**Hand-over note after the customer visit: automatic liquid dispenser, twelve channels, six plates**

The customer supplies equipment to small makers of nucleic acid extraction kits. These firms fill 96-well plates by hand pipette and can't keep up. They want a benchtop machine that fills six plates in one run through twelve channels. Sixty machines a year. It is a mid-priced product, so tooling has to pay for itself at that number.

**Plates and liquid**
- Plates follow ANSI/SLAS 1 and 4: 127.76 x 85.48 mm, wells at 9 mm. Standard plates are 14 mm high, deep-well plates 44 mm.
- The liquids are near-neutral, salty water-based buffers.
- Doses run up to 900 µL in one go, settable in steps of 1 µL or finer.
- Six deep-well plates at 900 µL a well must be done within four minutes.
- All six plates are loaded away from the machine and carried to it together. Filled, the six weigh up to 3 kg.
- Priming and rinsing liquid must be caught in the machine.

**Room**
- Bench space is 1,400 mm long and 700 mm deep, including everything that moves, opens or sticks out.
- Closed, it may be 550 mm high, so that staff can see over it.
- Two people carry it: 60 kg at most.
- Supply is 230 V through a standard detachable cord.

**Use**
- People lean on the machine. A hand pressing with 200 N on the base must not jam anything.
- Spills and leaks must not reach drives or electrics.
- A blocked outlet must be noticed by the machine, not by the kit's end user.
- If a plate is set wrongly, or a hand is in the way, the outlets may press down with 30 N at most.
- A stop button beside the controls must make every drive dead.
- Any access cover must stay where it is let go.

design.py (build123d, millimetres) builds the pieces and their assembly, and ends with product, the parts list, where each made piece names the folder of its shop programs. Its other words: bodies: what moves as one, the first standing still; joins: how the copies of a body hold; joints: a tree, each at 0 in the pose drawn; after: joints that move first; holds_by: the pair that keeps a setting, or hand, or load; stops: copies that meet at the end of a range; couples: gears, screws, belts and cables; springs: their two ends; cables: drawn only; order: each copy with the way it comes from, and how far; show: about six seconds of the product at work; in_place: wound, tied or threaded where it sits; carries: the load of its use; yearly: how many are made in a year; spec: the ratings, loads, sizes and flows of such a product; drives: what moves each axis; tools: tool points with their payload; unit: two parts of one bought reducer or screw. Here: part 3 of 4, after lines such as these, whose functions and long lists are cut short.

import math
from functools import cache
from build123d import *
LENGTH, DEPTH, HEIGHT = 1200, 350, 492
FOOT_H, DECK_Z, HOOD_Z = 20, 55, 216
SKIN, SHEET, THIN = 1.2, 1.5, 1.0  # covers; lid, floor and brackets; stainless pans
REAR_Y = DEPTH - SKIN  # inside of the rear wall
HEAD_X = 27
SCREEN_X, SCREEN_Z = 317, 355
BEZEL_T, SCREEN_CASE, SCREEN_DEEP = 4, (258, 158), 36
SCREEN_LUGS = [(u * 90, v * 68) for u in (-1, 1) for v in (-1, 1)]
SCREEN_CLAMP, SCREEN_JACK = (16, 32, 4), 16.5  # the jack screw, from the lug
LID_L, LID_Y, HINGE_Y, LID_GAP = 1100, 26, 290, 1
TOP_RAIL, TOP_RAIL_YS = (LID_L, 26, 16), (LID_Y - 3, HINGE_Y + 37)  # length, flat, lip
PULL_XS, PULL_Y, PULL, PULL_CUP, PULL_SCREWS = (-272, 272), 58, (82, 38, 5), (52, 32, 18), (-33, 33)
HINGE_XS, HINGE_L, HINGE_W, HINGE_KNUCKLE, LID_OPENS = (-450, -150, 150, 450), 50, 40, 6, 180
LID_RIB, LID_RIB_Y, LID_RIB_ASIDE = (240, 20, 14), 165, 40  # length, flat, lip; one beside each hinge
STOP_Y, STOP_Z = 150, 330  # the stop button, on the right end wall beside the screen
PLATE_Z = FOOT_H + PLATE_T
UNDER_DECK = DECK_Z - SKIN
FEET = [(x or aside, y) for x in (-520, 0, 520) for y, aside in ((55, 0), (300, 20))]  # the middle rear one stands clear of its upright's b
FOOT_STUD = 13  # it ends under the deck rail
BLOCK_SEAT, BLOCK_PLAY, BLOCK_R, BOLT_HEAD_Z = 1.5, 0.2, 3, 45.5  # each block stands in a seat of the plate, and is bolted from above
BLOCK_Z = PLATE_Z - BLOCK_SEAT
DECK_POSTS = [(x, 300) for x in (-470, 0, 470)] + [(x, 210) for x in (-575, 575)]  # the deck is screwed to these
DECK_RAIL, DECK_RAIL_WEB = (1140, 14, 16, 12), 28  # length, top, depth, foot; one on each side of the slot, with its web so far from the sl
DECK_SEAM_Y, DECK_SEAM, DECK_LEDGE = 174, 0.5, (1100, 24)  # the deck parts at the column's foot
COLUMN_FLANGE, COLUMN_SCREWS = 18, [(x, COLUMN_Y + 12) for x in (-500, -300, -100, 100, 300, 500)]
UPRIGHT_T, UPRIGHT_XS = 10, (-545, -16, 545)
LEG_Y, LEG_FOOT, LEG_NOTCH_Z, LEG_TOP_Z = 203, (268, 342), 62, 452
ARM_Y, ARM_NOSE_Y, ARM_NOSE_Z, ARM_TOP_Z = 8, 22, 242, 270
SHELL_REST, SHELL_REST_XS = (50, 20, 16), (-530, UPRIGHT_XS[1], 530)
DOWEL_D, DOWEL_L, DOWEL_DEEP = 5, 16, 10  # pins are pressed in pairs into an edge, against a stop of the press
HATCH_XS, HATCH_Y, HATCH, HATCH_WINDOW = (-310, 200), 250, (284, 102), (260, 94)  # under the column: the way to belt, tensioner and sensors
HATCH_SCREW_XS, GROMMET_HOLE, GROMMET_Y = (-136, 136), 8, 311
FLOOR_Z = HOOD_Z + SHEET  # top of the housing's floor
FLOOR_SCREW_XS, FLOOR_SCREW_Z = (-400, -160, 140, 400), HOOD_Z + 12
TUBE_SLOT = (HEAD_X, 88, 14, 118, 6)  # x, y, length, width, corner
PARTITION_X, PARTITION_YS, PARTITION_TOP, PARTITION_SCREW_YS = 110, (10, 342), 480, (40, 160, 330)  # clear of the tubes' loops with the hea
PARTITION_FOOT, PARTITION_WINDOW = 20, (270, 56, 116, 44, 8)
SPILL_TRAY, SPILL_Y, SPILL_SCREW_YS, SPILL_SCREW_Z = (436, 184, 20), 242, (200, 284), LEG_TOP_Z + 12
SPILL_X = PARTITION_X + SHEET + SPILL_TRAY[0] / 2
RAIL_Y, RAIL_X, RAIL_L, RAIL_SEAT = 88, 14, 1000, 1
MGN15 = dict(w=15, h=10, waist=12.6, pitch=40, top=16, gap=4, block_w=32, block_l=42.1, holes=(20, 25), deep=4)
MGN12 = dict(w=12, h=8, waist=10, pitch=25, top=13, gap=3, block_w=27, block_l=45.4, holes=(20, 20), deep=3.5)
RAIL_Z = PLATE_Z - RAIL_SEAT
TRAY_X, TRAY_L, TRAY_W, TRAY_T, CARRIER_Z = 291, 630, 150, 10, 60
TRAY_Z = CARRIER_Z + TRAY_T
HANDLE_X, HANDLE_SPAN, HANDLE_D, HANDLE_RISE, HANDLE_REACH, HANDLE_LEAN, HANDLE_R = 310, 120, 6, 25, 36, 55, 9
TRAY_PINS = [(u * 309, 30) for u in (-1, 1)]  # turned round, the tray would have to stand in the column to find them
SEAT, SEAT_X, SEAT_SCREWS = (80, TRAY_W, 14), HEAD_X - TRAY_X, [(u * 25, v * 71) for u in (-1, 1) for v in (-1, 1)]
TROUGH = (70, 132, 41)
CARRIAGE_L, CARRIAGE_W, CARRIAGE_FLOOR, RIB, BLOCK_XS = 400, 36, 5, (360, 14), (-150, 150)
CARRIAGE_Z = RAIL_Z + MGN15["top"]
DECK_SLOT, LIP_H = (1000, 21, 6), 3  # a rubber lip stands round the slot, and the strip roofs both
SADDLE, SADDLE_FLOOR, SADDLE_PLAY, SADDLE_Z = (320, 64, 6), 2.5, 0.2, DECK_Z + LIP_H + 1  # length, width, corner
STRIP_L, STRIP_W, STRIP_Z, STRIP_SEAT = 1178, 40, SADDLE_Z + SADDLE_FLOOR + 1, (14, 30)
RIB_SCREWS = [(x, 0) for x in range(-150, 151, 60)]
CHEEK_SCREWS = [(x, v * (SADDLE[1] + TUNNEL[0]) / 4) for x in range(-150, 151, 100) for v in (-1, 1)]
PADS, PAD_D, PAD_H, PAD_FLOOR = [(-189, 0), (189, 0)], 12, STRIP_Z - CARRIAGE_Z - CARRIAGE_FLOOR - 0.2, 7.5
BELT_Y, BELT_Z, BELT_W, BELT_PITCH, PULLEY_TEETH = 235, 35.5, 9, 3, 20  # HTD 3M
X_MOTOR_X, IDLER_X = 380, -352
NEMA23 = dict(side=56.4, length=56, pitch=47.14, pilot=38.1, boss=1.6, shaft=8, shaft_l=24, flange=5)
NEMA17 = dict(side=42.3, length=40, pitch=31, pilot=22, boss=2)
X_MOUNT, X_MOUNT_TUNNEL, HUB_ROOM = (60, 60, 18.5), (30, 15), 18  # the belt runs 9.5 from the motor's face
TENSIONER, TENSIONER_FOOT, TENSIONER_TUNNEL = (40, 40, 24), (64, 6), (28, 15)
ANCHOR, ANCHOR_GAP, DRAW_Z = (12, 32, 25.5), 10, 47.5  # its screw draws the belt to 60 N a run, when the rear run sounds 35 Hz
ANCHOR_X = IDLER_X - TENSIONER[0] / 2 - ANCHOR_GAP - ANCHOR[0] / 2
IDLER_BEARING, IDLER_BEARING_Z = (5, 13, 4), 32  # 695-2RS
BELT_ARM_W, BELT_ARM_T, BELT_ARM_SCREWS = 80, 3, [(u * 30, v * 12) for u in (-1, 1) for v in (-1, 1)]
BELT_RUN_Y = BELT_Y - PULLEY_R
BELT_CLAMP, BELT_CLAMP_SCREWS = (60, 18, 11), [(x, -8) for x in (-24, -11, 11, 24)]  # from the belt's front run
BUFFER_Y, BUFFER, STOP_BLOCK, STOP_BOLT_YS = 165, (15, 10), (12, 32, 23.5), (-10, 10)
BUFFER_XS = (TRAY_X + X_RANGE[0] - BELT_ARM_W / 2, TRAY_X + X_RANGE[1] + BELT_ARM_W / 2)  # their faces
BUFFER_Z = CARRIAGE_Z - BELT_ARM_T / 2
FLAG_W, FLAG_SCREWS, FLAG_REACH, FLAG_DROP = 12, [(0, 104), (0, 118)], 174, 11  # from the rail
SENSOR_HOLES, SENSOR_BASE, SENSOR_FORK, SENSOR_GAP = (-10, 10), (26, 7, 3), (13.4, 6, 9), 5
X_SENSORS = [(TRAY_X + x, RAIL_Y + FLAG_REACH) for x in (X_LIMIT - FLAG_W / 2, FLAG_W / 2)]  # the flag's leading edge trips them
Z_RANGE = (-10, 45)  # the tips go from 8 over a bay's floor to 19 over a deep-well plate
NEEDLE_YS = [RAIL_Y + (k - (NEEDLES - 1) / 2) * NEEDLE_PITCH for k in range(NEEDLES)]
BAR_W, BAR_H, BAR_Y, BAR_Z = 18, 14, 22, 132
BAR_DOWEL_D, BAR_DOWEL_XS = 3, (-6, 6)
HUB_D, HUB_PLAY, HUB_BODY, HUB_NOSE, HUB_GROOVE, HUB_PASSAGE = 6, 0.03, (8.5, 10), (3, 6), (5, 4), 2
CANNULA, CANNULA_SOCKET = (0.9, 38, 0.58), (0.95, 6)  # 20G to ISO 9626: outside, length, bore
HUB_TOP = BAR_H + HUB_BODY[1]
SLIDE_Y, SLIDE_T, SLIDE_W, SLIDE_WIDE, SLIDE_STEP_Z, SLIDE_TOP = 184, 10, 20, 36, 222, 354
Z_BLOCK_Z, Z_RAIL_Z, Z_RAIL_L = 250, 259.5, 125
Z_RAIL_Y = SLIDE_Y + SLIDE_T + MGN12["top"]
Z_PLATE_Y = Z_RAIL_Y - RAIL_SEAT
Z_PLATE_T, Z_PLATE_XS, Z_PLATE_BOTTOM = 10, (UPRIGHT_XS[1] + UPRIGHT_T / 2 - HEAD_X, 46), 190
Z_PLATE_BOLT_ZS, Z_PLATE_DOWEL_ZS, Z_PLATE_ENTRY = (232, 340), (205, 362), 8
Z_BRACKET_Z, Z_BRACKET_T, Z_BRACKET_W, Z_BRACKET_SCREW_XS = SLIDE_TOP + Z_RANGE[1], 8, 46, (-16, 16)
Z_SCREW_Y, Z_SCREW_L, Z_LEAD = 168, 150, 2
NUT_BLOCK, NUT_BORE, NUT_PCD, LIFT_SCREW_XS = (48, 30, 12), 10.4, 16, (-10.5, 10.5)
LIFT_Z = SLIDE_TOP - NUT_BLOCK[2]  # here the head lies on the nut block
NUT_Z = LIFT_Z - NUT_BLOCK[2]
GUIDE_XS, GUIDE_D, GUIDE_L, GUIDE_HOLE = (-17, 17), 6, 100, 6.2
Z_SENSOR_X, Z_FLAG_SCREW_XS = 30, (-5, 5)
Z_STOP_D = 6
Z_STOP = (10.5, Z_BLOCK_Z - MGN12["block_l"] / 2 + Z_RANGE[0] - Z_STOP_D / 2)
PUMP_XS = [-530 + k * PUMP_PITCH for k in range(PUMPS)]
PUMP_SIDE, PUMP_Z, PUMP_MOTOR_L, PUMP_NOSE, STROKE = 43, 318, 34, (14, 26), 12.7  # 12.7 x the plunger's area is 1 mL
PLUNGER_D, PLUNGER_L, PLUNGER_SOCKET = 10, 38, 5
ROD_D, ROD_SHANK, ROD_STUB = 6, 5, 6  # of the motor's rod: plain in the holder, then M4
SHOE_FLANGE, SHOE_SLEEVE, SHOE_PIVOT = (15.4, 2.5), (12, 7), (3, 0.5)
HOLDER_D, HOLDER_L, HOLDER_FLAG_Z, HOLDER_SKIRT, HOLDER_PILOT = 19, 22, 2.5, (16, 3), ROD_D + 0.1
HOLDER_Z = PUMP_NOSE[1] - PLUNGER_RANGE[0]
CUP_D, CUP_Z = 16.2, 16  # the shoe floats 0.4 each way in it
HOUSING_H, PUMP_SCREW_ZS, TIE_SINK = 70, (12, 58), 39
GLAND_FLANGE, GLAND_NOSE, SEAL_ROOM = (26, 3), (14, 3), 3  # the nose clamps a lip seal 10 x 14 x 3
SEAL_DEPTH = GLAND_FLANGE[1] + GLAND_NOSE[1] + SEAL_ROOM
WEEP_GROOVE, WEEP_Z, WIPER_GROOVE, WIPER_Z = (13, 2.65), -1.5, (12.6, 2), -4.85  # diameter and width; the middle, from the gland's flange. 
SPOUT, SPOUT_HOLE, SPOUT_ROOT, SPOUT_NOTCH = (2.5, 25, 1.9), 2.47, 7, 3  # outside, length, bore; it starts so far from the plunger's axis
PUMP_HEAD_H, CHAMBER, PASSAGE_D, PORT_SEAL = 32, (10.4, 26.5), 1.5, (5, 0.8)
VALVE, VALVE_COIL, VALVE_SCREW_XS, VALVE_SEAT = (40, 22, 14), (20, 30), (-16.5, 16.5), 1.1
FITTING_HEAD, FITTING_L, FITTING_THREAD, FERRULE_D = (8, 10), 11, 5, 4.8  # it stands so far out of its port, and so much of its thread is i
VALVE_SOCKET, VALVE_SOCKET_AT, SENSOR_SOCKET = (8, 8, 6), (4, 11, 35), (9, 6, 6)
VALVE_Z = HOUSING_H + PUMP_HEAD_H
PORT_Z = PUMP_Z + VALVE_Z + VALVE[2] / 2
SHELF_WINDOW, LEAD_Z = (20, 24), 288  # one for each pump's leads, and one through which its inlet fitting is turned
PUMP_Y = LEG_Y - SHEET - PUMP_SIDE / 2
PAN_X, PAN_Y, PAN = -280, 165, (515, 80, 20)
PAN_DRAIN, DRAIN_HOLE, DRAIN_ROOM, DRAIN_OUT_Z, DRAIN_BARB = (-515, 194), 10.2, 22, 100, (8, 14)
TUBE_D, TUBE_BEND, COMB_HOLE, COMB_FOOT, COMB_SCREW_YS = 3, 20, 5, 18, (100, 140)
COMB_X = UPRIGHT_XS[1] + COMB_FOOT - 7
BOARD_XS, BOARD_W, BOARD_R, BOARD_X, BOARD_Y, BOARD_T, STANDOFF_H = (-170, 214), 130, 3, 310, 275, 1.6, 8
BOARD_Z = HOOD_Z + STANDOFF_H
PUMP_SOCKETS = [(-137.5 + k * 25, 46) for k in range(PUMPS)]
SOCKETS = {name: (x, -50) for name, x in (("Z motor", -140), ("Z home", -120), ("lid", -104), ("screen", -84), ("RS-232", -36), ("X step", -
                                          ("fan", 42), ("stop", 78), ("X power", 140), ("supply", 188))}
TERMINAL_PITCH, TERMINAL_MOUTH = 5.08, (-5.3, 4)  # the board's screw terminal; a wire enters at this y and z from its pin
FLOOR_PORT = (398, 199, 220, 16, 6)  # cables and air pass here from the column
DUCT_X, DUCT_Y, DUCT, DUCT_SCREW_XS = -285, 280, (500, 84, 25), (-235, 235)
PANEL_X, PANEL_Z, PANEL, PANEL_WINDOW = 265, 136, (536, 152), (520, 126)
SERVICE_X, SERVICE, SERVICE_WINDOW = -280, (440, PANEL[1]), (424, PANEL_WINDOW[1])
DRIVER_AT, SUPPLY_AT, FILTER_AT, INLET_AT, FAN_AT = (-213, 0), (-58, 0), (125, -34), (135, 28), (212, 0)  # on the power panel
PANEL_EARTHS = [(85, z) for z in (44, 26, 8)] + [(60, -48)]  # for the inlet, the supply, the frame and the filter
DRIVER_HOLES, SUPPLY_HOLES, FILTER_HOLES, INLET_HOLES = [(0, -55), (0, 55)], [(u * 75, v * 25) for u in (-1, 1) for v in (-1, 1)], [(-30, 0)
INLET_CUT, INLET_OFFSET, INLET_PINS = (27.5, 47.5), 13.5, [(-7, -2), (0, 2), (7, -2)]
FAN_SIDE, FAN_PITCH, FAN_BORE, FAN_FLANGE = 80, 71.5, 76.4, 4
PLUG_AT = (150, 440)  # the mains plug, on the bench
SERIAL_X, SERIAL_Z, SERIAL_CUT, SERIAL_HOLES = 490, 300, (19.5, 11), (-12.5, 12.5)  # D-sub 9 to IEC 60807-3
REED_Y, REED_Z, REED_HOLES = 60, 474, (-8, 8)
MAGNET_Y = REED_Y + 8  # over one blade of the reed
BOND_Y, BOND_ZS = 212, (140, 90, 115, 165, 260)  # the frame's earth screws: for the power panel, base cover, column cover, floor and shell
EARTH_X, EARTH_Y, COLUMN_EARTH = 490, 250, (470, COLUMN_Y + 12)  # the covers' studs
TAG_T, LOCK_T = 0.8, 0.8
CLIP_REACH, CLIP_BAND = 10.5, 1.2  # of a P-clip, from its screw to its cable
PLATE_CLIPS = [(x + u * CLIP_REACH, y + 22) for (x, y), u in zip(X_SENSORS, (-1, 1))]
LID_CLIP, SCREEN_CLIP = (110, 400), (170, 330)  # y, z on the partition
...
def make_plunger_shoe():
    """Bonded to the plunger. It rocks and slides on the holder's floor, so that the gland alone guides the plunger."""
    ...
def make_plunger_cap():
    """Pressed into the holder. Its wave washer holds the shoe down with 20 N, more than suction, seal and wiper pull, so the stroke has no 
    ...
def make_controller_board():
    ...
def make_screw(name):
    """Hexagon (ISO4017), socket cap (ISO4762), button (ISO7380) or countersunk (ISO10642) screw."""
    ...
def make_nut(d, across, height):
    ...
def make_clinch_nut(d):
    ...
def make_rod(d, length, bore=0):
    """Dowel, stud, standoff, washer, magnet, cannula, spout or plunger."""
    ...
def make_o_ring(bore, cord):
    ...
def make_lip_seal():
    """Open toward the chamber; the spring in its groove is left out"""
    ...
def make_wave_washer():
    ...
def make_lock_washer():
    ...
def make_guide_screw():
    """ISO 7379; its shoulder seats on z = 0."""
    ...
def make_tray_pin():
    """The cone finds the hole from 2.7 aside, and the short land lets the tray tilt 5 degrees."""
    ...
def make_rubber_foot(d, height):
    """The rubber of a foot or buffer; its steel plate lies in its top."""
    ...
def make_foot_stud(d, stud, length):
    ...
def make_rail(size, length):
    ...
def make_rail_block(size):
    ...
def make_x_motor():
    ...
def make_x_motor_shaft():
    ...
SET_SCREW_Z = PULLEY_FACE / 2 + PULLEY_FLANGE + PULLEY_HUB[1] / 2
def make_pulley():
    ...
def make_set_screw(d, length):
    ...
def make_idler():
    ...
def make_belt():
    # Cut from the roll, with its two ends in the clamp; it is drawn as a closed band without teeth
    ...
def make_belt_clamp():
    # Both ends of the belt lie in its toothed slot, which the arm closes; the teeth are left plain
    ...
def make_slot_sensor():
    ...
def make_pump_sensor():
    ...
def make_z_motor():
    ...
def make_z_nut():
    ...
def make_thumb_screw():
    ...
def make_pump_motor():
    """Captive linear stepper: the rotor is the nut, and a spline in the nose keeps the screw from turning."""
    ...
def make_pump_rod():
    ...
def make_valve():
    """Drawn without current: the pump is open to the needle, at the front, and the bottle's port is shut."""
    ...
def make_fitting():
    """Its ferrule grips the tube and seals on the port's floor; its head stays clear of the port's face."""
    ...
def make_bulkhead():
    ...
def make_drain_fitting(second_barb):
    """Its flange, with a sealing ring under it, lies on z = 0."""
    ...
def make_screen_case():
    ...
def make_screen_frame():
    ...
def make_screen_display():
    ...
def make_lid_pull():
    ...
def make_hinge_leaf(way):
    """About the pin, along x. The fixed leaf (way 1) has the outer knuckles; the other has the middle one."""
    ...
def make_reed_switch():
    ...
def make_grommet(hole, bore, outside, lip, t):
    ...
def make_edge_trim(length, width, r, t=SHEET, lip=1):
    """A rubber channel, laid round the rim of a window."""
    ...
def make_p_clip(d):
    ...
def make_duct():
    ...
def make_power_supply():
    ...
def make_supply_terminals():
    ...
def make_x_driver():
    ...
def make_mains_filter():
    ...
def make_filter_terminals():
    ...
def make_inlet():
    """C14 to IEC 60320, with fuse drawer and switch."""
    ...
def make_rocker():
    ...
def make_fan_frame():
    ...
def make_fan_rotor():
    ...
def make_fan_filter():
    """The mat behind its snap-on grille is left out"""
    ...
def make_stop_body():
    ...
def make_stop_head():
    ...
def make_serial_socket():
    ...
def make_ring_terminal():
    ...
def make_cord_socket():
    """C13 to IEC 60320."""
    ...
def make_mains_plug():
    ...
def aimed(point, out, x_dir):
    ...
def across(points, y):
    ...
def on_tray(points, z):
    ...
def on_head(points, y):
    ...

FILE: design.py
def on_panel(centre, offsets=((0, 0),), y=DEPTH):
    return across(about(about([(PANEL_X, PANEL_Z)], [centre]), offsets), y)


def in_pumps(*places):
    return [Pos(x, PUMP_Y, PUMP_Z) * place for x in PUMP_XS for place in places]


PANEL_Y = DEPTH + SHEET
TOP_Z = HEIGHT - SHEET
X_MOTOR_Z, Z_MOTOR_Z = BLOCK_Z + X_MOUNT[2], Z_BRACKET_Z + Z_BRACKET_T
ARM_Z = CARRIAGE_Z - BELT_ARM_T
FLAG_Z = HOLDER_Z + HOLDER_FLAG_Z
AT_X_MOTOR, AT_Z_MOTOR = Location((X_MOTOR_X, BELT_Y, X_MOTOR_Z), (0, 180, 0)), Location((HEAD_X, Z_SCREW_Y, Z_MOTOR_Z), (0, 180, 0))
AT_SCREEN = aimed((SCREEN_X, 0, SCREEN_Z), FRONT, RIGHT)
AT_INLET = aimed(on_panel(INLET_AT, y=PANEL_Y)[0], BACK, LEFT)
AT_FAN = aimed(on_panel(FAN_AT)[0], FRONT, RIGHT)
AT_STOP = aimed((LENGTH / 2, STOP_Y, STOP_Z), RIGHT, BACK)
AT_PAN_DRAIN, AT_DRAIN_UNION = Pos(*PAN_DRAIN, FLOOR_Z + THIN), aimed((PAN_DRAIN[0], DEPTH, DRAIN_OUT_Z), BACK, LEFT)
AT_LID_RIBS = [Location((x + way * LID_RIB_ASIDE, LID_RIB_Y, TOP_Z), (0, 0, 90 * way)) for x, way in zip(HINGE_XS, (1, -1, 1, -1))]
GUIDES = [(HEAD_X + x, Z_SCREW_Y) for x in GUIDE_XS]
SHOE_Z = HOLDER_Z + CUP_Z
AT_HINGES = [Pos(x, HINGE_Y, HEIGHT) for x in HINGE_XS]
AT_BEARINGS = [Pos(IDLER_X, BELT_Y, IDLER_BEARING_Z + k * IDLER_BEARING[2]) for k in range(2)]
AT_BUFFERS = [facing([(x + u * BUFFER[1], BUFFER_Y, BUFFER_Z)], (u, 0, 0))[0] for x, u in zip(BUFFER_XS, (-1, 1))]
SCREEN_BACK = about([(SCREEN_X, SCREEN_Z)], SCREEN_LUGS)
AT_CLIPS = [*(aimed((x, y, PLATE_Z), UP, way) for (x, y), way in zip(PLATE_CLIPS, (RIGHT, LEFT))),
            aimed((PARTITION_X + SHEET, *LID_CLIP), RIGHT, FRONT), aimed((PARTITION_X + SHEET, *SCREEN_CLIP), RIGHT, UP)]
# Each earth stud: its sheet, the sheet's thickness, and its bare, masked spot. Every tag lies between two serrated washers: one bites the metal, one locks the nut or screw.
EARTH_STUDS = [
    *(("Power panel-1", SHEET, aimed(on_panel(at)[0], FRONT, way)) for at, way in zip(PANEL_EARTHS, (RIGHT, LEFT, DOWN, RIGHT))),
    ("Base cover-1", SKIN, aimed((EARTH_X, EARTH_Y, DECK_Z), UP, RIGHT)),
    ("Column cover-1", SKIN, aimed((*COLUMN_EARTH, DECK_Z + SKIN), UP, BACK)),
    ("Housing floor-1", SHEET, aimed((EARTH_X, EARTH_Y, HOOD_Z), DOWN, RIGHT)),
    ("Housing shell-1", SKIN, aimed((EARTH_X, REAR_Y, BOND_ZS[4]), FRONT, RIGHT)),
]
FRAME_TAGS = [aimed((UPRIGHT_XS[2] - UPRIGHT_T / 2, BOND_Y, z), LEFT, BACK) for z in BOND_ZS]
EARTH_SPOTS = [place for _, _, place in EARTH_STUDS] + FRAME_TAGS
ON_TAG = Pos(0, 0, 2 * LOCK_T + TAG_T)

# Screws and nuts: the standard part, and the places of its copies. Those in the drives, the carriage, the head and the pumps are set with medium threadlocker.
SCREWS = {
    "Rail screw": ("ISO4762 M3x12", facing(level(RAIL_SCREWS, RAIL_Z + 5.5), UP)),
    "Base bolt": ("ISO4762 M4x25", facing(level(BASE_BOLTS, BOLT_HEAD_Z), UP)),
    "Draw screw": ("ISO4762 M4x30", facing([(ANCHOR_X - ANCHOR[0] / 2, BELT_Y, DRAW_Z)], LEFT)),
    "Tensioner screw": ("ISO4762 M4x12", facing(level(TENSIONER_SCREWS, PLATE_Z + TENSIONER_FOOT[1] + 0.8), UP)),
    "Upright bolt": ("ISO4762 M5x16", facing(level(LEG_BOLTS, FOOT_H), DOWN)),
    "X sensor screw": ("ISO7380 M3x8", facing(level(X_SENSOR_SCREWS, PLATE_Z + SENSOR_BASE[2]), UP)),
    "X motor screw": ("ISO4762 M4x30", facing(level(X_MOTOR_SCREWS, X_MOTOR_Z + NEMA23["flange"]), UP)),
    "Idler screw": ("ISO7380 M5x20", facing([(IDLER_X, BELT_Y, IDLER_BEARING_Z - 0.5)], DOWN)),
    "Block screw": ("ISO10642 M3x8", facing(on_tray(BLOCK_SCREWS, CARRIAGE_Z + CARRIAGE_FLOOR), UP)),
    "Belt arm screw": ("ISO7380 M4x8", facing(on_tray(BELT_ARM_SCREWS, ARM_Z), DOWN)),
    "Belt clamp screw": ("ISO7380 M3x10", facing(level(about([(TRAY_X, BELT_RUN_Y)], BELT_CLAMP_SCREWS), CARRIAGE_Z), UP)),
    "X flag screw": ("ISO7380 M3x8", facing(on_tray(FLAG_SCREWS, CARRIAGE_Z + SHEET), UP)),
    "Pad screw": ("ISO4762 M3x12", facing(on_tray(PADS, CARRIAGE_Z + CARRIAGE_FLOOR + PAD_FLOOR), UP)),
    "Deck screw": ("ISO7380 M4x10", facing(level(FRONT_SCREWS + DECK_POSTS, DECK_Z), UP)),
    "Saddle screw": ("ISO10642 M3x10", facing(on_tray(RIB_SCREWS, SADDLE_Z + SADDLE_FLOOR), UP)),
    "Slot cover screw": ("ISO7380 M3x16", facing(level(STRIP_SCREWS, STRIP_Z + SHEET), UP)),
    "Carrier screw": ("ISO10642 M3x10", facing(on_tray(CHEEK_SCREWS, TRAY_Z), UP)),
    "Tray screw": ("ISO4762 M3x12", facing(on_tray(HANDLE_SCREWS + about([(SEAT_X, 0)], SEAT_SCREWS), TRAY_Z + 4), DOWN)),
    "Column screw": ("ISO7380 M4x8", facing(level(COLUMN_SCREWS, DECK_Z + SKIN), UP)),
    "Column rear screw": ("ISO7380 M4x10", facing(across(COLUMN_REAR_SCREWS, DEPTH), BACK)),
    "Floor screw": ("ISO7380 M4x10", facing(level(ARM_SCREWS, HOOD_Z), DOWN)),
    "Housing screw": ("ISO7380 M4x10", facing(across(HOOD_SCREWS + [(x, FLOOR_SCREW_Z) for x in FLOOR_SCREW_XS], DEPTH), BACK)),
    "Partition screw": ("ISO7380 M3x6", facing(level(PARTITION_SCREWS + DUCT_SCREWS, FLOOR_Z + SHEET), UP)),
    "Spill tray screw": ("ISO7380 M3x6", facing([(PARTITION_X, y, SPILL_SCREW_Z) for y in SPILL_SCREW_YS], LEFT)),
    "Board screw": ("ISO7380 M3x6", facing(level(STANDOFFS, BOARD_Z + BOARD_T), UP)),
    "Z plate bolt": ("ISO4762 M5x20", facing([(UPRIGHT_XS[1] - UPRIGHT_T / 2, Z_PLATE_Y + Z_PLATE_T / 2, z) for z in Z_PLATE_BOLT_ZS], LEFT)),
    "Z rail screw": ("ISO4762 M3x10", facing([(HEAD_X, Z_RAIL_Y - 3.5, Z_RAIL_Z + z) for z in row(Z_RAIL_L, MGN12["pitch"])], FRONT)),
    "Z sensor screw": ("ISO7380 M3x8", facing(on_head([(Z_SENSOR_X + x, Z_BLOCK_Z + Z_RANGE[1]) for x in SENSOR_HOLES], Z_PLATE_Y - SENSOR_BASE[2]), FRONT)),
    "Z bracket screw": ("ISO4762 M4x16", facing([(HEAD_X + x, Z_PLATE_Y + Z_PLATE_T / 2, Z_MOTOR_Z) for x in Z_BRACKET_SCREW_XS], UP)),
    "Z motor screw": ("ISO4762 M3x8", facing(level(about([(HEAD_X, Z_SCREW_Y)], square(NEMA17["pitch"])), Z_BRACKET_Z + 4), DOWN)),
    "Z block screw": ("ISO4762 M3x8", facing(on_head(Z_BLOCK_SCREWS, SLIDE_Y + 5), FRONT)),
    "Z flag screw": ("ISO7380 M3x8", facing(on_head([(x, Z_BLOCK_Z) for x in Z_FLAG_SCREW_XS], SLIDE_Y - SHEET), FRONT)),
    "Lift block screw": ("ISO4762 M4x40", facing(on_head([(x, LIFT_Z + NUT_BLOCK[2] / 2) for x in LIFT_SCREW_XS], 2 * Z_SCREW_Y - SLIDE_Y), FRONT)),

    "Z nut screw": ("ISO4762 M3x10", facing(level(about([(HEAD_X, Z_SCREW_Y)], NUT_SCREWS), NUT_Z - 3.5), DOWN)),
    "Needle bar screw": ("ISO4762 M5x20", facing([(HEAD_X, SLIDE_Y + SLIDE_T, BAR_Z + BAR_H / 2)], BACK)),
    "Comb screw": ("ISO7380 M4x10", facing([(UPRIGHT_XS[1], y, ARM_TOP_Z + SHEET) for y in COMB_SCREW_YS], UP)),
    "Shelf screw": ("ISO7380 M4x10", facing(across(SHELF_SCREWS, LEG_Y - SHEET), FRONT)),
    "Pump screw": ("ISO4762 M4x10", facing(across(PUMP_SCREWS, LEG_Y), BACK)),
    "Tie screw": ("ISO4762 M3x35", in_pumps(*facing(level(square(NEMA17["pitch"]), HOUSING_H - TIE_SINK), UP))),
    "Valve screw": ("ISO4762 M3x55", in_pumps(*facing([(x, 0, VALVE_Z + VALVE[2]) for x in VALVE_SCREW_XS], UP))),
    "Pump sensor screw": ("ISO7380 M3x8", in_pumps(*facing([(x, -PUMP_SIDE / 2 - SENSOR_BASE[2], FLAG_Z) for x in SENSOR_HOLES], FRONT))),
    "Screen clamp screw": ("ISO7380 M4x10", facing(across(SCREEN_BACK, SCREEN_DEEP + SCREEN_CLAMP[2]), BACK)),
    "Jack screw": ("ISO4017 M4x40", facing([(x, SKIN + 40, z + math.copysign(SCREEN_JACK, z - SCREEN_Z)) for x, z in SCREEN_BACK], BACK)),
    "Clip screw": ("ISO7380 M4x8", [place * Pos(0, 0, 2 * CLIP_BAND) for place in AT_CLIPS]),
    "Pull screw": ("ISO7380 M3x5", facing([(x + u, PULL_Y, TOP_Z) for x in PULL_XS for u in PULL_SCREWS], DOWN)),
    "Lid switch screw": ("ISO7380 M3x8", facing([(PARTITION_X + SHEET + 3, REED_Y + y, REED_Z) for y in REED_HOLES], RIGHT)),
    "Serial screw": ("ISO7380 M3x5", facing([(SERIAL_X + x, DEPTH, SERIAL_Z) for x in SERIAL_HOLES], BACK)),
    "Panel screw": ("ISO7380 M3x6", facing(across(REAR_PANEL_SCREWS, PANEL_Y), BACK)),
    "Supply screw": ("ISO7380 M4x5", facing(on_panel(SUPPLY_AT, SUPPLY_HOLES, PANEL_Y), BACK)),
    "Driver screw": ("ISO7380 M4x10", facing(on_panel(DRIVER_AT, DRIVER_HOLES, PANEL_Y), BACK)),
    "Filter screw": ("ISO7380 M4x8", facing(on_panel(FILTER_AT, FILTER_HOLES, PANEL_Y), BACK)),
    "Fan screw": ("ISO7380 M4x16", facing(on_panel(FAN_AT, square(FAN_PITCH), PANEL_Y + FAN_FLANGE), BACK)),
    "Inlet screw": ("ISO10642 M3x8", facing(on_panel(INLET_AT, INLET_HOLES, PANEL_Y + 3), BACK)),
    "Earth screw": ("ISO7380 M4x10", [place * ON_TAG for place in FRAME_TAGS]),
}
CLINCH_NUTS = {
    "Deck nut": (4, facing(level(COLUMN_SCREWS, UNDER_DECK), DOWN)),
    "Hatch nut": (3, facing(level(HATCH_SCREWS, UNDER_DECK), DOWN)),
    "Spill tray nut": (3, facing([(PARTITION_X + SHEET + SKIN, y, SPILL_SCREW_Z) for y in SPILL_SCREW_YS], RIGHT)),
    "Column nut": (3, facing(across(REAR_PANEL_SCREWS, REAR_Y), FRONT)),
    "Floor nut": (3, facing(level(PARTITION_SCREWS + DUCT_SCREWS, HOOD_Z), DOWN)),
    "Floor flange nut": (4, facing([(x, REAR_Y - SHEET, FLOOR_SCREW_Z) for x in FLOOR_SCREW_XS], FRONT)),
    "Partition nut": (3, facing([(PARTITION_X, REED_Y + y, REED_Z) for y in REED_HOLES], LEFT)),
    "Clip nut": (4, facing([(PARTITION_X, *at) for at in (LID_CLIP, SCREEN_CLIP)], LEFT)),
}
PLACES = {
    **{name: places for name, (_, places) in (SCREWS | CLINCH_NUTS).items()},
    "Foot": facing(level(FEET, FOOT_H), UP),
    "Upright": [Pos(x, 0, 0) for x in UPRIGHT_XS],
    "Upright dowel": facing(level(LEG_DOWELS, PLATE_Z + DOWEL_DEEP), DOWN),
    "Z plate dowel": facing(on_head([(Z_PLATE_XS[0] + DOWEL_DEEP, z) for z in Z_PLATE_DOWEL_ZS], Z_PLATE_Y + Z_PLATE_T / 2), LEFT),
    "Bar dowel": facing(on_head([(x, BAR_Z + BAR_H / 2) for x in BAR_DOWEL_XS], SLIDE_Y - DOWEL_DEEP), BACK),
    "Z stop pin": facing(on_head([Z_STOP], Z_PLATE_Y + Z_PLATE_T), FRONT),
    "Guide screw": facing(level(GUIDES, LIFT_Z), DOWN),
    "Head spring": facing(level(GUIDES, LIFT_Z - GUIDE_L), UP),
    "Hatch screw": facing(level(HATCH_SCREWS, DECK_Z + SHEET), UP),
    "Deck grommet": facing(level(DECK_GROMMETS, DECK_Z), UP),
    "Drain nut": [AT_PAN_DRAIN * Pos(0, 0, -THIN) * Rot(180, 0, 0), AT_DRAIN_UNION * Pos(0, 0, -SKIN) * Rot(180, 0, 0)],
    "Deck post": facing(level(DECK_POSTS, PLATE_Z), UP),
    "Rail post": facing(level(RAIL_POSTS, PLATE_Z), UP),
    "Standoff": facing(level(STANDOFFS, HOOD_Z), UP),
    "Needle hub": facing([(HEAD_X, y, BAR_Z) for y in NEEDLE_YS], UP),
    "Hub screw": facing([(HEAD_X + HUB_GROOVE[0] / 2 + 6, y, BAR_Z + BAR_H / 2) for y in NEEDLE_YS], RIGHT),
    "Fitting": in_pumps(*(facing([(0, v * VALVE[1] / 2, PORT_Z - PUMP_Z)], (0, v, 0))[0] for v in (-1, 1))) + facing([(HEAD_X, y, BAR_Z + HUB_TOP) for y in NEEDLE_YS], UP),
    "Bulkhead union": facing([(x, DEPTH, PORT_Z) for x in PUMP_XS], BACK),
    "Bulkhead nut": facing([(x, REAR_Y, PORT_Z) for x in PUMP_XS], FRONT),
    "Screen clamp": [aimed((x, SCREEN_DEEP, z), BACK, LEFT if z > SCREEN_Z else RIGHT) for x, z in SCREEN_BACK],
    "Panel nut": facing(on_panel(DRIVER_AT, DRIVER_HOLES, DEPTH - 4) + on_panel(FILTER_AT, FILTER_HOLES, DEPTH - 1), FRONT),
    "Fan nut": facing(on_panel(FAN_AT, square(FAN_PITCH), DEPTH - FAN_FLANGE), FRONT),
    "Earth stud": [place * Pos(0, 0, -t) for _, t, place in EARTH_STUDS],
    "Earth washer": EARTH_SPOTS,
    "Earth tag": [place * Pos(0, 0, LOCK_T) for place in EARTH_SPOTS],
    "Lock washer": [place * Pos(0, 0, LOCK_T + TAG_T) for place in EARTH_SPOTS],
    "Earth nut": [place * ON_TAG for _, _, place in EARTH_STUDS],
    "Tensioner washer": facing(level(TENSIONER_SCREWS, PLATE_Z + TENSIONER_FOOT[1]), UP),
    "Pulley screw": [facing([Vector(X_MOTOR_X, BELT_Y, BELT_Z - SET_SCREW_Z) + Vector(way) * (NEMA23["shaft"] / 2 - flat + 4)], way)[0] for way, flat in ((RIGHT, 0.5), (FRONT, 0))],
    "Top stud": facing(level(FRAME_HINGE_STUDS, HEIGHT), DOWN),
    "Lid stud": facing(level(LID_HINGE_STUDS, HEIGHT), DOWN),
    "Top nut": facing(level(FRAME_HINGE_STUDS, TOP_Z - SHEET), DOWN),
    "Lid nut": facing(level(LID_HINGE_STUDS, TOP_Z - SHEET), DOWN),
    "Inlet nut": facing(on_panel(INLET_AT, INLET_HOLES), FRONT),
}


def each(places, piece):
    return [place * piece for place in places]


def screws(name):
    return each(PLACES[name], make_screw(SCREWS[name][0]))


def clinch_nuts(name):
    return each(PLACES[name], make_clinch_nut(CLINCH_NUTS[name][0]))


if __name__ == "__main__":
    assembly = Compound(children=[
        Pos(0, 0, FOOT_H) * make_base_plate(),  # Base plate-1
        *each(PLACES["Foot"], make_rubber_foot(40, FOOT_H)),  # Foot
        *each(PLACES["Foot"], make_foot_stud(40, 8, FOOT_STUD)),  # Foot stud
        *each([Pos(x, y, BLOCK_Z) for x, y in END_BLOCKS], make_end_block()),  # End block
        *each(PLACES["Deck post"], make_deck_post()),  # Deck post
        *each(PLACES["Rail post"], make_rail_post()),  # Rail post
        *each(PLACES["Upright"], make_upright()),  # Upright
        *each(PLACES["Upright dowel"], make_rod(DOWEL_D, DOWEL_L)),  # Upright dowel
        Pos(0, 0, DECK_Z) * make_base_cover(),  # Base cover-1
        Pos(0, 0, DECK_Z) * make_front_cover(),  # Front cover-1
        Pos(0, DECK_SEAM_Y, UNDER_DECK) * make_deck_ledge(),  # Deck ledge-1
        *each([Pos(x, HATCH_Y, DECK_Z) for x in HATCH_XS], make_deck_hatch()),  # Deck hatch
        *each(PLACES["Hatch screw"], make_thumb_screw()),  # Hatch screw
        *each(PLACES["Deck grommet"], make_grommet(GROMMET_HOLE, 5, 12, 1.8, SKIN)),  # Deck grommet
        Pos(0, RAIL_Y, UNDER_DECK) * make_edge_trim(*DECK_SLOT, SKIN, LIP_H),  # Slot lip-1
        Pos(0, RAIL_Y, STRIP_Z) * make_slot_cover(),  # Slot cover-1
        *each([Pos(x, y, DECK_Z) for x, y in END_BLOCKS], make_strip_seat()),  # Strip seat
        *each([Location((0, RAIL_Y + v * DECK_RAIL_WEB, UNDER_DECK), (0, 0, 90 - 90 * v)) for v in (1, -1)], make_deck_rail()),  # Deck rail
        Pos(0, 0, DECK_Z) * make_column_cover(),  # Column cover-1
        Pos(SERVICE_X, DEPTH, PANEL_Z) * make_service_panel(),  # Service panel-1
        Pos(0, 0, HOOD_Z) * make_housing_floor(),  # Housing floor-1
        Pos(*FLOOR_PORT[:2], HOOD_Z) * make_edge_trim(*FLOOR_PORT[2:]),  # Port trim-1
        Pos(*TUBE_SLOT[:2], HOOD_Z) * make_edge_trim(*TUBE_SLOT[2:]),  # Tube slot trim-1
        Pos(0, 0, HOOD_Z) * make_housing_shell(),  # Housing shell-1
        *each([aimed((x, SKIN, ARM_NOSE_Z + 2 * SKIN + SHELL_REST[1] / 2), FRONT, LEFT) for x in SHELL_REST_XS], make_shell_rest()),  # Shell rest
        Pos(0, 0, TOP_Z) * make_housing_top(),  # Housing top-1
        *each([Location((0, y, TOP_Z), (0, 0, turn)) for y, turn in zip(TOP_RAIL_YS, (0, 180))], make_top_rail()),  # Top rail
        Pos(0, 0, TOP_Z) * make_lid(),  # Lid-1
        *each(AT_LID_RIBS, make_lid_rib()),  # Lid rib
        *each([Pos(x, PULL_Y, HEIGHT) for x in PULL_XS], make_lid_pull()),  # Lid pull
        *each(AT_HINGES, make_hinge_leaf(1)),  # Hinge fixed leaf
        *each(AT_HINGES, make_hinge_leaf(-1)),  # Hinge moving leaf
        *each(PLACES["Top stud"], make_rod(3, 8)),  # Top stud
        *each(PLACES["Lid stud"], make_rod(3, 8)),  # Lid stud
        Pos(PARTITION_X + SHEET + 3, MAGNET_Y, TOP_Z - 3) * make_rod(6, 3),  # Lid magnet-1
        AT_SCREEN * make_screen_case(),  # Screen case-1
        AT_SCREEN * make_screen_frame(),  # Screen frame-1
        AT_SCREEN * make_screen_display(),  # Screen display-1
        *each(PLACES["Screen clamp"], make_screen_clamp()),  # Screen clamp
        Pos(RAIL_X, RAIL_Y, RAIL_Z) * make_rail(MGN15, RAIL_L),  # X rail-1
        *each([Pos(TRAY_X + x, RAIL_Y, RAIL_Z) for x in BLOCK_XS], make_rail_block(MGN15)),  # X block
        Pos(TRAY_X, RAIL_Y, CARRIAGE_Z) * make_carriage(),  # Carriage-1
        Pos(TRAY_X, RAIL_Y, SADDLE_Z) * make_saddle(),  # Saddle-1
        Pos(TRAY_X, RAIL_Y, CARRIAGE_Z) * make_belt_arm(),  # Belt arm-1
        Pos(TRAY_X, BELT_RUN_Y, ARM_Z) * make_belt_clamp(),  # Belt clamp-1
        *each(facing(on_tray(PADS, CARRIAGE_Z + CARRIAGE_FLOOR), UP), make_slide_pad()),  # Slide pad
        Pos(TRAY_X, RAIL_Y, CARRIAGE_Z) * make_x_flag(),  # X flag-1
        *each([Location((x, y, PLATE_Z), (0, 0, 90)) for x, y in X_SENSORS], make_slot_sensor()),  # X sensor
        *each([Pos(x, y, BLOCK_Z) for x, y in STOP_BLOCKS], make_stop_block()),  # Stop block
        *each(AT_BUFFERS, make_rubber_foot(*BUFFER)),  # Buffer
        *each(AT_BUFFERS, make_foot_stud(BUFFER[0], 4, 10)),  # Buffer stud
        Pos(X_MOTOR_X, BELT_Y, BLOCK_Z) * make_x_motor_mount(),  # X motor mount-1
        AT_X_MOTOR * make_x_motor(),  # X motor-1
        AT_X_MOTOR * Rot(0, 0, 180) * make_x_motor_shaft(),  # X motor shaft-1
        Location((X_MOTOR_X, BELT_Y, BELT_Z), (180, 0, 0)) * make_pulley(),  # Pulley-1
        *each(PLACES["Pulley screw"], make_set_screw(3, 4)),  # Pulley screw
        Pos((X_MOTOR_X + IDLER_X) / 2, BELT_Y, BELT_Z) * make_belt(),  # Belt-1
        Pos(IDLER_X, BELT_Y, PLATE_Z) * make_tensioner(),  # Tensioner-1
        Pos(ANCHOR_X, BELT_Y, BLOCK_Z) * make_tensioner_anchor(),  # Tensioner anchor-1
        *each(PLACES["Tensioner washer"], make_rod(9, 0.8, 4.3)),  # Tensioner washer
        Pos(IDLER_X, BELT_Y, BELT_Z) * make_idler(),  # Idler-1
        *each(AT_BEARINGS, make_rod(7.6, IDLER_BEARING[2], IDLER_BEARING[0])),  # Bearing inner ring
        *each(AT_BEARINGS, make_rod(IDLER_BEARING[1], IDLER_BEARING[2], 7.7)),  # Bearing outer ring
        Pos(IDLER_X, BELT_Y, IDLER_BEARING_Z + 2 * IDLER_BEARING[2]) * make_idler_spacer(),  # Idler spacer-1
        Pos(IDLER_X, BELT_Y, IDLER_BEARING_Z - 0.5) * make_rod(7.5, 0.5, 5.1),  # Idler shim-1
        Pos(TRAY_X, RAIL_Y, CARRIER_Z) * make_carrier(),  # Carrier-1
        *each(facing(on_tray(TRAY_PINS, TRAY_Z), UP), make_tray_pin()),  # Tray pin
        Pos(TRAY_X, RAIL_Y, TRAY_Z) * make_tray(),  # Tray-1
        *each([Location((TRAY_X + u * HANDLE_X, RAIL_Y, TRAY_Z + TRAY_T), (0, 0, 90 - 90 * u)) for u in (-1, 1)], make_handle()),  # Handle
        Pos(HEAD_X, RAIL_Y, TRAY_Z + TRAY_T) * make_trough_seat(),  # Trough seat-1
        Pos(HEAD_X, RAIL_Y, TRAY_Z + TRAY_T) * make_trough(),  # Trough-1
        *each([Pos(HEAD_X, RAIL_Y + v * (TROUGH[1] - THIN) / 2, TRAY_Z + TRAY_T) for v in (-1, 1)], make_trough_end()),  # Trough end
        Pos(HEAD_X, Z_PLATE_Y, 0) * make_z_plate(),  # Z plate-1
        *each(PLACES["Z plate dowel"], make_rod(DOWEL_D, DOWEL_L)),  # Z plate dowel
        aimed((HEAD_X, Z_RAIL_Y, Z_RAIL_Z), FRONT, UP) * make_rail(MGN12, Z_RAIL_L),  # Z rail-1
        aimed((HEAD_X, Z_RAIL_Y, Z_BLOCK_Z), FRONT, UP) * make_rail_block(MGN12),  # Z block-1
        *each(PLACES["Z stop pin"], make_rod(Z_STOP_D, DOWEL_L)),  # Z stop pin
        aimed((HEAD_X + Z_SENSOR_X, Z_PLATE_Y, Z_BLOCK_Z + Z_RANGE[1]), FRONT, RIGHT) * make_slot_sensor(),  # Z sensor-1
        Pos(HEAD_X, Z_SCREW_Y, Z_BRACKET_Z) * make_z_motor_bracket(),  # Z motor bracket-1
        AT_Z_MOTOR * make_z_motor(),  # Z motor-1
        AT_Z_MOTOR * Pos(0, 0, -20) * make_rod(8, Z_SCREW_L + 20),  # Z lead screw-1
        Location((HEAD_X, Z_SCREW_Y, NUT_Z), (180, 0, 0)) * make_z_nut(),  # Z nut-1
        Pos(HEAD_X, Z_SCREW_Y, NUT_Z) * make_nut_block(),  # Nut block-1
        Pos(HEAD_X, Z_SCREW_Y, LIFT_Z) * make_lift_block(),  # Lift block-1
        *each(PLACES["Guide screw"], make_guide_screw()),  # Guide screw
        *each(PLACES["Head spring"], make_head_spring()),  # Head spring
        Pos(HEAD_X, SLIDE_Y, 0) * make_head_upright(),  # Head upright-1
        Pos(HEAD_X, SLIDE_Y, Z_BLOCK_Z) * make_z_flag(),  # Z flag-1
        Pos(HEAD_X, 0, BAR_Z) * make_needle_bar(),  # Needle bar-1
        *each(PLACES["Bar dowel"], make_rod(BAR_DOWEL_D, DOWEL_L)),  # Bar dowel
        *each(PLACES["Needle hub"], make_needle_hub()),  # Needle hub
        *each(facing([(HEAD_X, y, BAR_Z - HUB_NOSE[1] + CANNULA_SOCKET[1]) for y in NEEDLE_YS], DOWN), make_rod(*CANNULA)),  # Needle
        *each(PLACES["Hub screw"], make_set_screw(3, 6)),  # Hub screw
        Pos(COMB_X, 0, ARM_TOP_Z) * make_tube_comb(),  # Tube comb-1
        *each(facing([(COMB_X, y, PORT_Z) for y in NEEDLE_YS], RIGHT), make_grommet(COMB_HOLE, TUBE_D, 8, 1.5, SHEET)),  # Comb grommet
        Pos(PAN_X, PAN_Y, FLOOR_Z) * make_drip_pan(),  # Drip pan-1
        AT_PAN_DRAIN * make_drain_fitting(False),  # Pan drain-1
        AT_DRAIN_UNION * make_drain_fitting(True),  # Drain union-1
        *each(PLACES["Drain nut"], make_nut(10, 16, 5)),  # Drain nut
        Pos(0, LEG_Y, 0) * make_pump_shelf(),  # Pump shelf-1
        *each(in_pumps(Pos()), make_pump_motor()),  # Pump motor
        *each(in_pumps(Pos()), make_pump_rod()),  # Pump rod
        *each(in_pumps(Pos()), make_pump_housing()),  # Pump housing
        *each(in_pumps(Pos(0, 0, HOLDER_Z)), make_plunger_holder()),  # Plunger holder
        *each(in_pumps(Pos(0, 0, SHOE_Z)), make_plunger_shoe()),  # Plunger shoe
        *each(in_pumps(Pos(0, 0, SHOE_Z + SHOE_SLEEVE[1] - PLUNGER_SOCKET)), make_rod(PLUNGER_D, PLUNGER_L)),  # Plunger
        *each(in_pumps(Pos(0, 0, SHOE_Z + SHOE_FLANGE[1])), make_wave_washer()),  # Wave washer
        *each(in_pumps(Pos(0, 0, HOLDER_Z + HOLDER_L)), make_plunger_cap()),  # Plunger cap
        *each(in_pumps(*facing([(0, -ROD_D / 2 - 16, FLAG_Z)], FRONT)), make_set_screw(3, 16)),  # Pump flag
        *each(in_pumps(Pos(0, 0, HOUSING_H)), make_gland()),  # Gland
        *each(in_pumps(Pos(0, 0, HOUSING_H + WIPER_Z)), make_o_ring(PLUNGER_D, 1.5)),  # Plunger wiper
        *each(in_pumps(*facing([(0, -SPOUT_ROOT, HOUSING_H + WEEP_Z)], FRONT)), make_rod(*SPOUT)),  # Weep spout
        *each(in_pumps(Pos(0, 0, HOUSING_H + SEAL_DEPTH - SEAL_ROOM)), make_lip_seal()),  # Plunger seal
        *each(in_pumps(Pos(0, 0, HOUSING_H)), make_pump_head()),  # Pump head
        *each(in_pumps(Pos(0, 0, VALVE_Z - PORT_SEAL[1] / 2)), make_o_ring(3, 1)),  # Valve seal
        *each(in_pumps(Pos(0, 0, VALVE_Z)), make_valve()),  # Valve
        *each(PLACES["Fitting"], make_fitting()),  # Fitting
        *each(in_pumps(aimed((0, -PUMP_SIDE / 2 - SENSOR_BASE[2], FLAG_Z), BACK, RIGHT)), make_pump_sensor()),  # Pump sensor
        *each(PLACES["Bulkhead union"], make_bulkhead()),  # Bulkhead union
        *each(PLACES["Bulkhead nut"], make_nut(8, 13, 4)),  # Bulkhead nut
        Pos(DUCT_X, DUCT_Y, FLOOR_Z) * make_duct(),  # Cable duct-1
        Pos(PARTITION_X, 0, FLOOR_Z) * make_partition(),  # Partition-1
        Pos(SPILL_X, SPILL_Y, LEG_TOP_Z) * make_spill_tray(),  # Spill tray-1
        aimed((PARTITION_X, PARTITION_WINDOW[0], FLOOR_Z + PARTITION_WINDOW[1]), RIGHT, BACK) * make_edge_trim(*PARTITION_WINDOW[2:]),  # Partition trim-1
        *each(AT_CLIPS[:3], make_p_clip(3)),  # Lead clip
        AT_CLIPS[3] * make_p_clip(5),  # Screen cable clip-1
        aimed((PARTITION_X + SHEET, REED_Y, REED_Z), RIGHT, BACK) * make_reed_switch(),  # Lid switch-1
        Pos(BOARD_X, BOARD_Y, BOARD_Z) * make_controller_board(),  # Controller board-1
        *each(PLACES["Standoff"], make_rod(CLINCH_HOLE[3], STANDOFF_H, 3)),  # Standoff
        AT_STOP * make_stop_body(),  # Stop button-1
        AT_STOP * make_stop_head(),  # Stop button head-1
        AT_STOP * Pos(0, 0, -SKIN - 6) * make_rod(29, 6, 22),  # Stop button ring-1
        aimed((SERIAL_X, REAR_Y, SERIAL_Z), BACK, LEFT) * make_serial_socket(),  # Serial socket-1
        Pos(PANEL_X, DEPTH, PANEL_Z) * make_power_panel(),  # Power panel-1
        aimed(on_panel(SUPPLY_AT)[0], FRONT, RIGHT) * make_power_supply(),  # Power supply-1
        aimed(on_panel(SUPPLY_AT)[0], FRONT, RIGHT) * make_supply_terminals(),  # Supply terminals-1
        aimed(on_panel(DRIVER_AT)[0], FRONT, RIGHT) * make_x_driver(),  # X driver-1
        aimed(on_panel(FILTER_AT)[0], FRONT, RIGHT) * make_mains_filter(),  # Mains filter-1
        aimed(on_panel(FILTER_AT)[0], FRONT, RIGHT) * make_filter_terminals(),  # Filter terminals-1
        AT_INLET * make_inlet(),  # Mains inlet-1

        AT_INLET * Pos(0, INLET_OFFSET, 3) * make_rocker(),  # Mains rocker-1
        AT_INLET * Pos(0, -INLET_OFFSET, 0) * make_cord_socket(),  # Cord socket-1
        Pos(*PLUG_AT, 0) * make_mains_plug(),  # Mains plug-1
        AT_FAN * make_fan_frame(),  # Fan-1
        AT_FAN * make_fan_rotor(),  # Fan rotor-1
        aimed(on_panel(FAN_AT, y=PANEL_Y)[0], BACK, LEFT) * make_fan_filter(),  # Fan filter-1
        *each(PLACES["Fan nut"], make_nut(4, 7, 5)),  # Fan nut
        *each(PLACES["Earth stud"], make_rod(4, 10)),  # Earth stud
        *each(PLACES["Earth washer"], make_lock_washer()),  # Earth washer
        *each(PLACES["Lock washer"], make_lock_washer()),  # Lock washer
        *each(PLACES["Earth tag"], make_ring_terminal()),  # Earth tag
        *each(PLACES["Earth nut"], make_nut(4, 7, 3.2)),  # Earth nut
        *each(PLACES["Panel nut"], make_nut(4, 7, 3.2)),  # Panel nut
        *each(PLACES["Inlet nut"], make_nut(3, 5.5, 2.4)),  # Inlet nut
        *clinch_nuts("Deck nut"),  # Deck nut
        *clinch_nuts("Hatch nut"),  # Hatch nut
        *clinch_nuts("Spill tray nut"),  # Spill tray nut
        *clinch_nuts("Column nut"),  # Column nut
        *clinch_nuts("Floor nut"),  # Floor nut
        *clinch_nuts("Floor flange nut"),  # Floor flange nut
        *each(PLACES["Top nut"], make_nut(3, 5.5, 2.4)),  # Top nut
        *each(PLACES["Lid nut"], make_nut(3, 5.5, 2.4)),  # Lid nut
        *clinch_nuts("Partition nut"),  # Partition nut
        *clinch_nuts("Clip nut"),  # Clip nut
        *screws("Rail screw"),  # Rail screw
        *screws("Base bolt"),  # Base bolt
        *screws("Draw screw"),  # Draw screw
        *screws("Tensioner screw"),  # Tensioner screw
        *screws("Upright bolt"),  # Upright bolt
        *screws("X sensor screw"),  # X sensor screw
        *screws("X motor screw"),  # X motor screw
        *screws("Idler screw"),  # Idler screw
        *screws("Block screw"),  # Block screw
        *screws("Belt arm screw"),  # Belt arm screw
        *screws("Belt clamp screw"),  # Belt clamp screw
        *screws("X flag screw"),  # X flag screw
        *screws("Pad screw"),  # Pad screw
        *screws("Deck screw"),  # Deck screw
        *screws("Saddle screw"),  # Saddle screw
        *screws("Slot cover screw"),  # Slot cover screw
        *screws("Carrier screw"),  # Carrier screw
        *screws("Tray screw"),  # Tray screw
        *screws("Column screw"),  # Column screw
        *screws("Column rear screw"),  # Column rear screw
        *screws("Floor screw"),  # Floor screw
        *screws("Housing screw"),  # Housing screw
        *screws("Partition screw"),  # Partition screw
        *screws("Spill tray screw"),  # Spill tray screw
        *screws("Board screw"),  # Board screw
        *screws("Z plate bolt"),  # Z plate bolt
        *screws("Z rail screw"),  # Z rail screw
        *screws("Z sensor screw"),  # Z sensor screw
        *screws("Z bracket screw"),  # Z bracket screw
        *screws("Z motor screw"),  # Z motor screw
        *screws("Z block screw"),  # Z block screw
        *screws("Z flag screw"),  # Z flag screw
        *screws("Lift block screw"),  # Lift block screw
        *screws("Z nut screw"),  # Z nut screw
        *screws("Needle bar screw"),  # Needle bar screw
        *screws("Comb screw"),  # Comb screw
        *screws("Shelf screw"),  # Shelf screw
        *screws("Pump screw"),  # Pump screw
        *screws("Tie screw"),  # Tie screw
        *screws("Valve screw"),  # Valve screw
        *screws("Pump sensor screw"),  # Pump sensor screw
        *screws("Screen clamp screw"),  # Screen clamp screw
        *screws("Jack screw"),  # Jack screw
        *screws("Clip screw"),  # Clip screw
        *screws("Pull screw"),  # Pull screw
        *screws("Lid switch screw"),  # Lid switch screw
        *screws("Serial screw"),  # Serial screw
        *screws("Panel screw"),  # Panel screw
        *screws("Supply screw"),  # Supply screw
        *screws("Driver screw"),  # Driver screw
        *screws("Filter screw"),  # Filter screw
        *screws("Fan screw"),  # Fan screw
        *screws("Inlet screw"),  # Inlet screw
        *screws("Earth screw"),  # Earth screw
    ])


# ================================================================ product
def made(name, material, finish, **more):
    return {name: {"folder": name.lower().replace(" ", "_"), "material": material, "finish": finish, **more}}


def bought(name, sold_as, material, finish, grams, threads=None, **more):
    return {name: {"bought": sold_as, "material": material, "finish": finish, "grams": grams, **({"threads": threads} if threads else {}), **more}}


def thread(d, points, way, length, male=False, pitch=None):
    return [{"male": male, "d": d, "pitch": pitch or PITCH[d], "from": list(p), "to": [a + length * b for a, b in zip(p, way)]} for p in points]


def all_of(name, count=None):
    return [f"{name}-{k + 1}" for k in range(count or len(PLACES[name]))]


def put(copies, way, travel):
    return {"put": [copies] if isinstance(copies, str) else copies, "from": list(way), "travel": travel}


def drive_in(name, copies=None, way=1):
    """Screws and nuts come along their own axes."""
    copies, length = copies or all_of(name), int(SCREWS[name][0].split("x")[1]) if name in SCREWS else 12
    place = PLACES[name][all_of(name).index(copies[0])]
    return put(copies, [way * round(v) for v in Plane(place).z_dir], length + 2)


def tag_steps(numbers):
    return [drive_in(name, [f"{name}-{k}" for k in numbers]) for name in ("Earth washer", "Earth tag", "Lock washer")]


def earth_steps(sheet):
    """The sheet's studs are pressed in from outside, and each gets its washers, tag and nut."""
    numbers = [k + 1 for k, stud in enumerate(EARTH_STUDS) if stud[0] == sheet]
    return [drive_in("Earth stud", [f"Earth stud-{k}" for k in numbers], -1), *tag_steps(numbers), drive_in("Earth nut", [f"Earth nut-{k}" for k in numbers])]


def rail_steps(name, blocks, centres, shift):
    """The screws that lie open go in first; for the others the blocks are pushed along."""
    covered = [c for c, place in zip(all_of(name), PLACES[name]) if min((place.position - Vector(p)).length for p in centres) < 27]
    return [drive_in(name, [c for c in all_of(name) if c not in covered]), {**drive_in(name, covered), "aside": dict.fromkeys(blocks, shift)}]


def group(name, steps, way, travel):
    return [{"group": name, "steps": steps}, put("@" + name, way, travel)]


def pump_steps(k):
    def of(name, count=1):
        return [f"{name}-{k * count + i + 1}" for i in range(count)]

    plunger = [{"put": of("Plunger holder")}, *group(f"shoe {k + 1}", [{"put": of("Plunger shoe")}, put(of("Plunger"), UP, 8)], UP, 10), put(of("Wave washer"), UP, 42), put(of("Plunger cap"), UP, 42)]
    gland = [{"put": of("Gland")}, put(of("Weep spout"), FRONT, 8), put(of("Plunger wiper"), DOWN, 5)]
    return [*group(f"pump {k + 1}", [
        {"put": of("Pump motor") + of("Pump rod")}, *group(f"holder {k + 1}", plunger, UP, 18), put(of("Pump housing"), UP, 100), put(of("Tie screw", 4), UP, 75), put(of("Pump flag"), FRONT, 25),
        *group(f"gland {k + 1}", gland, UP, 40), put(of("Plunger seal"), UP, 22), put(of("Pump head"), UP, 30), put(of("Valve seal"), UP, 5), put(of("Valve"), UP, 5),
        drive_in("Valve screw", of("Valve screw", 2)), put(of("Pump sensor"), FRONT, 12), drive_in("Pump sensor screw", of("Pump sensor screw", 2))], FRONT, 50),
        drive_in("Pump screw", of("Pump screw", 2))]


def lay(corners, r, body="frame"):
    """Points and directions of a cable that runs from corner to corner with bends of radius r."""
    points = [Vector(c) for c in corners]
    ways = [(b - a).normalized() for a, b in zip(points, points[1:])]
    through = [(points[0], ways[0])]
    for corner, before, after in zip(points[1:], ways, ways[1:]):
        back = r * math.tan(math.radians(before.get_angle(after)) / 2)
        through += [(corner - before * back, before), (corner + after * back, after)]
    through.append((points[-1], ways[-1]))
    kept = [p for p, q in zip(through, through[1:]) if (p[0] - q[0]).length > 0.5] + through[-1:]
    return [[body, [round(v, 2) for v in p], [round(v, 3) for v in way]] for p, way in kept]


def cable(d, finish, *corners, bend=None):
    return {"d": d, "finish": finish, "through": lay(corners, bend or 3.2 * d)}


def to_board(name):
    """The drop into a socket of the board's front row."""
    x, y = about([(BOARD_X, BOARD_Y)], [SOCKETS[name]])[0]
    return x, y, BOARD_Z + BOARD_T


def from_column(name, d, finish, *corners, pin=0):
    """On from the last corner: along the column, up through the floor's port and over into the board."""
    (x, y, z), (_, lane_y, lane_z) = Vector(to_board(name)) + Vector(pin, 0), corners[-1]
    return cable(d, finish, *corners, (x, lane_y, lane_z), (x, FLOOR_PORT[1], lane_z), (x, FLOOR_PORT[1], z + 32), (x, y, z + 32), (x, y, z))


def supply_wire(finish, side):
    """From its own screw on the supply, up through the floor's port and level into the front of the board's screw terminal."""
    corners = forward(terminal(SUPPLY_AT, 98, 19 - 9.5 * side, 17), 260)
    _, lane_y, lane_z = corners[-1]
    x, y, z = Vector(to_board("supply")) + Vector(side * TERMINAL_PITCH / 2, *TERMINAL_MOUTH)
    return cable(3, finish, *corners, (x, lane_y, lane_z), (x, FLOOR_PORT[1], lane_z), (x, FLOOR_PORT[1], z), (x, y, z))


def to_pump_plug(k, pins, layer, d, finish, *corners):
    """On from the last corner: down into the duct, through the partition and onto the pins of pump k's plug; its cables and leads lie in layers."""
    (x, _, z), lane, low, high = corners[-1], DUCT_Y + 26 - 5.2 * k, FLOOR_Z + 7 + layer, BOARD_Z + 40 + layer
    plug_x, plug_y = about([(BOARD_X + pins, BOARD_Y)], [PUMP_SOCKETS[k]])[0]
    return cable(d, finish, *corners, (x, lane, z), (x, lane, low), (PARTITION_X - 75, lane, low), (PARTITION_X - 20, lane, high), (plug_x - 18, lane, high),
                 (plug_x, plug_y, high - 18), (plug_x, plug_y, BOARD_Z + BOARD_T), bend=13)


def pump_cables(k):
    x, needle_y, port = PUMP_XS[k], NEEDLE_YS[k], VALVE[1] / 2 + FITTING_L
    valve_x, valve_y, valve_z = Vector(x, PUMP_Y + VALVE_SOCKET[1] / 2, PUMP_Z + VALVE_Z + VALVE_SOCKET[2] / 2) + Vector(VALVE_SOCKET_AT)
    sensor_y = PUMP_Y - PUMP_SIDE / 2 - SENSOR_BASE[2] - SENSOR_SOCKET[2] / 2
    spout_y, spout_z = PUMP_Y - SPOUT_ROOT - SPOUT[1], PUMP_Z + HOUSING_H + WEEP_Z
    outlet = lay([(x, PUMP_Y - port, PORT_Z), (x, needle_y, PORT_Z), (COMB_X + 2, needle_y, PORT_Z)], TUBE_BEND)
    outlet += [["frame", [HEAD_X + 40, needle_y, PORT_Z - 50], list(DOWN)], ["frame", [HEAD_X, needle_y, FLOOR_Z + 10], list(DOWN)], ["head", [HEAD_X, needle_y, BAR_Z + HUB_TOP + FITTING_L], list(DOWN)]]
    return [
        cable(TUBE_D, "clear", (x, REAR_Y - 11, PORT_Z), (x, PUMP_Y + port, PORT_Z)),
        {"d": TUBE_D, "finish": "clear", "through": outlet},
        cable(4, "clear", *forward((x, spout_y, spout_z), spout_y - 14), (x, spout_y - 14, FLOOR_Z + PAN[2] / 2)),
        to_pump_plug(k, -5, 0, 4, "grey plastic", (x, PUMP_Y + NEMA17["side"] / 2 + 6, PUMP_Z - PUMP_MOTOR_L + 4.5)),
        *(to_pump_plug(k, 1 + u, 3.6 + 0.8 * u, 1.5, finish, (valve_x + u, valve_y, valve_z)) for finish, u in LEADS),
        to_pump_plug(k, 6, 6.5, 2.5, "black plastic", (x, sensor_y, PUMP_Z + FLAG_Z - SENSOR_SOCKET[1] / 2), (x + 7.5, sensor_y, LEAD_Z - 8)),
    ]


def terminal(centre, u, v, depth):
    """A point on a unit of the power panel, depth in front of the panel."""
    return on_panel(centre, [(u, v)], DEPTH - depth)[0]


def forward(point, y):
    return [point, (point[0], y, point[2])]


def link(finish, a, b, y):
    """A wire between two units of the power panel, looped out to y."""
    return cable(2.5, finish, *forward(a, y), *forward(b, y)[::-1])


def tag_end(k, out=0):
    return tuple(round(v, 2) for v in (PLACES["Earth tag"][k] * Pos(17 + out, 0, 1.8)).position)


def bond(k):
    """The earth wire from stud k to its own screw on the frame."""
    start, (x, y, z) = tag_end(k, 13), tag_end(k + len(FRAME_TAGS))
    return cable(2.5, "green plastic", *dict.fromkeys([tag_end(k), start, (start[0], EARTH_Y, start[2]), (start[0], EARTH_Y, z), (x, EARTH_Y, z), (x, y, z)]))


WHITE, DARK, ALUMINIUM, STAINLESS = "#e4e6e1 paint", "#474c57 paint", "#d4d6d6 anodised aluminium", "stainless steel"
STEEL, SHEET_AL, PLATE_AL, INOX, POM = "steel DC01", "aluminium 5052-H32", "aluminium 6061-T6", "stainless steel 304", "acetal (POM)"
X_GUIDE = "profile rail and carriage miniature 15, stainless, two standard carriages, 1000 long, 4.61 kN"
Z_GUIDE = "profile rail and carriage miniature 12, long, 125 long, 3.72 kN"
X_MOTOR = "closed-loop stepper motor 57 x 56 with encoder of 1000 lines, 2.8 A, 1.2 N m, D shaft 8, with sockets"
Z_MOTOR = "stepper motor 42 x 40, 1.5 A, 0.42 N m, with lead screw Tr8 x 2 x 150 and nut"
PUMP_MOTOR = "captive linear stepper motor 42 x 34, lead 1.27, stroke 19, 24 V 0.5 A, 120 N"
SCREEN = "touch screen panel 10.1 inch, 24 V 7 W, RS-232, IP65 front with gasket"
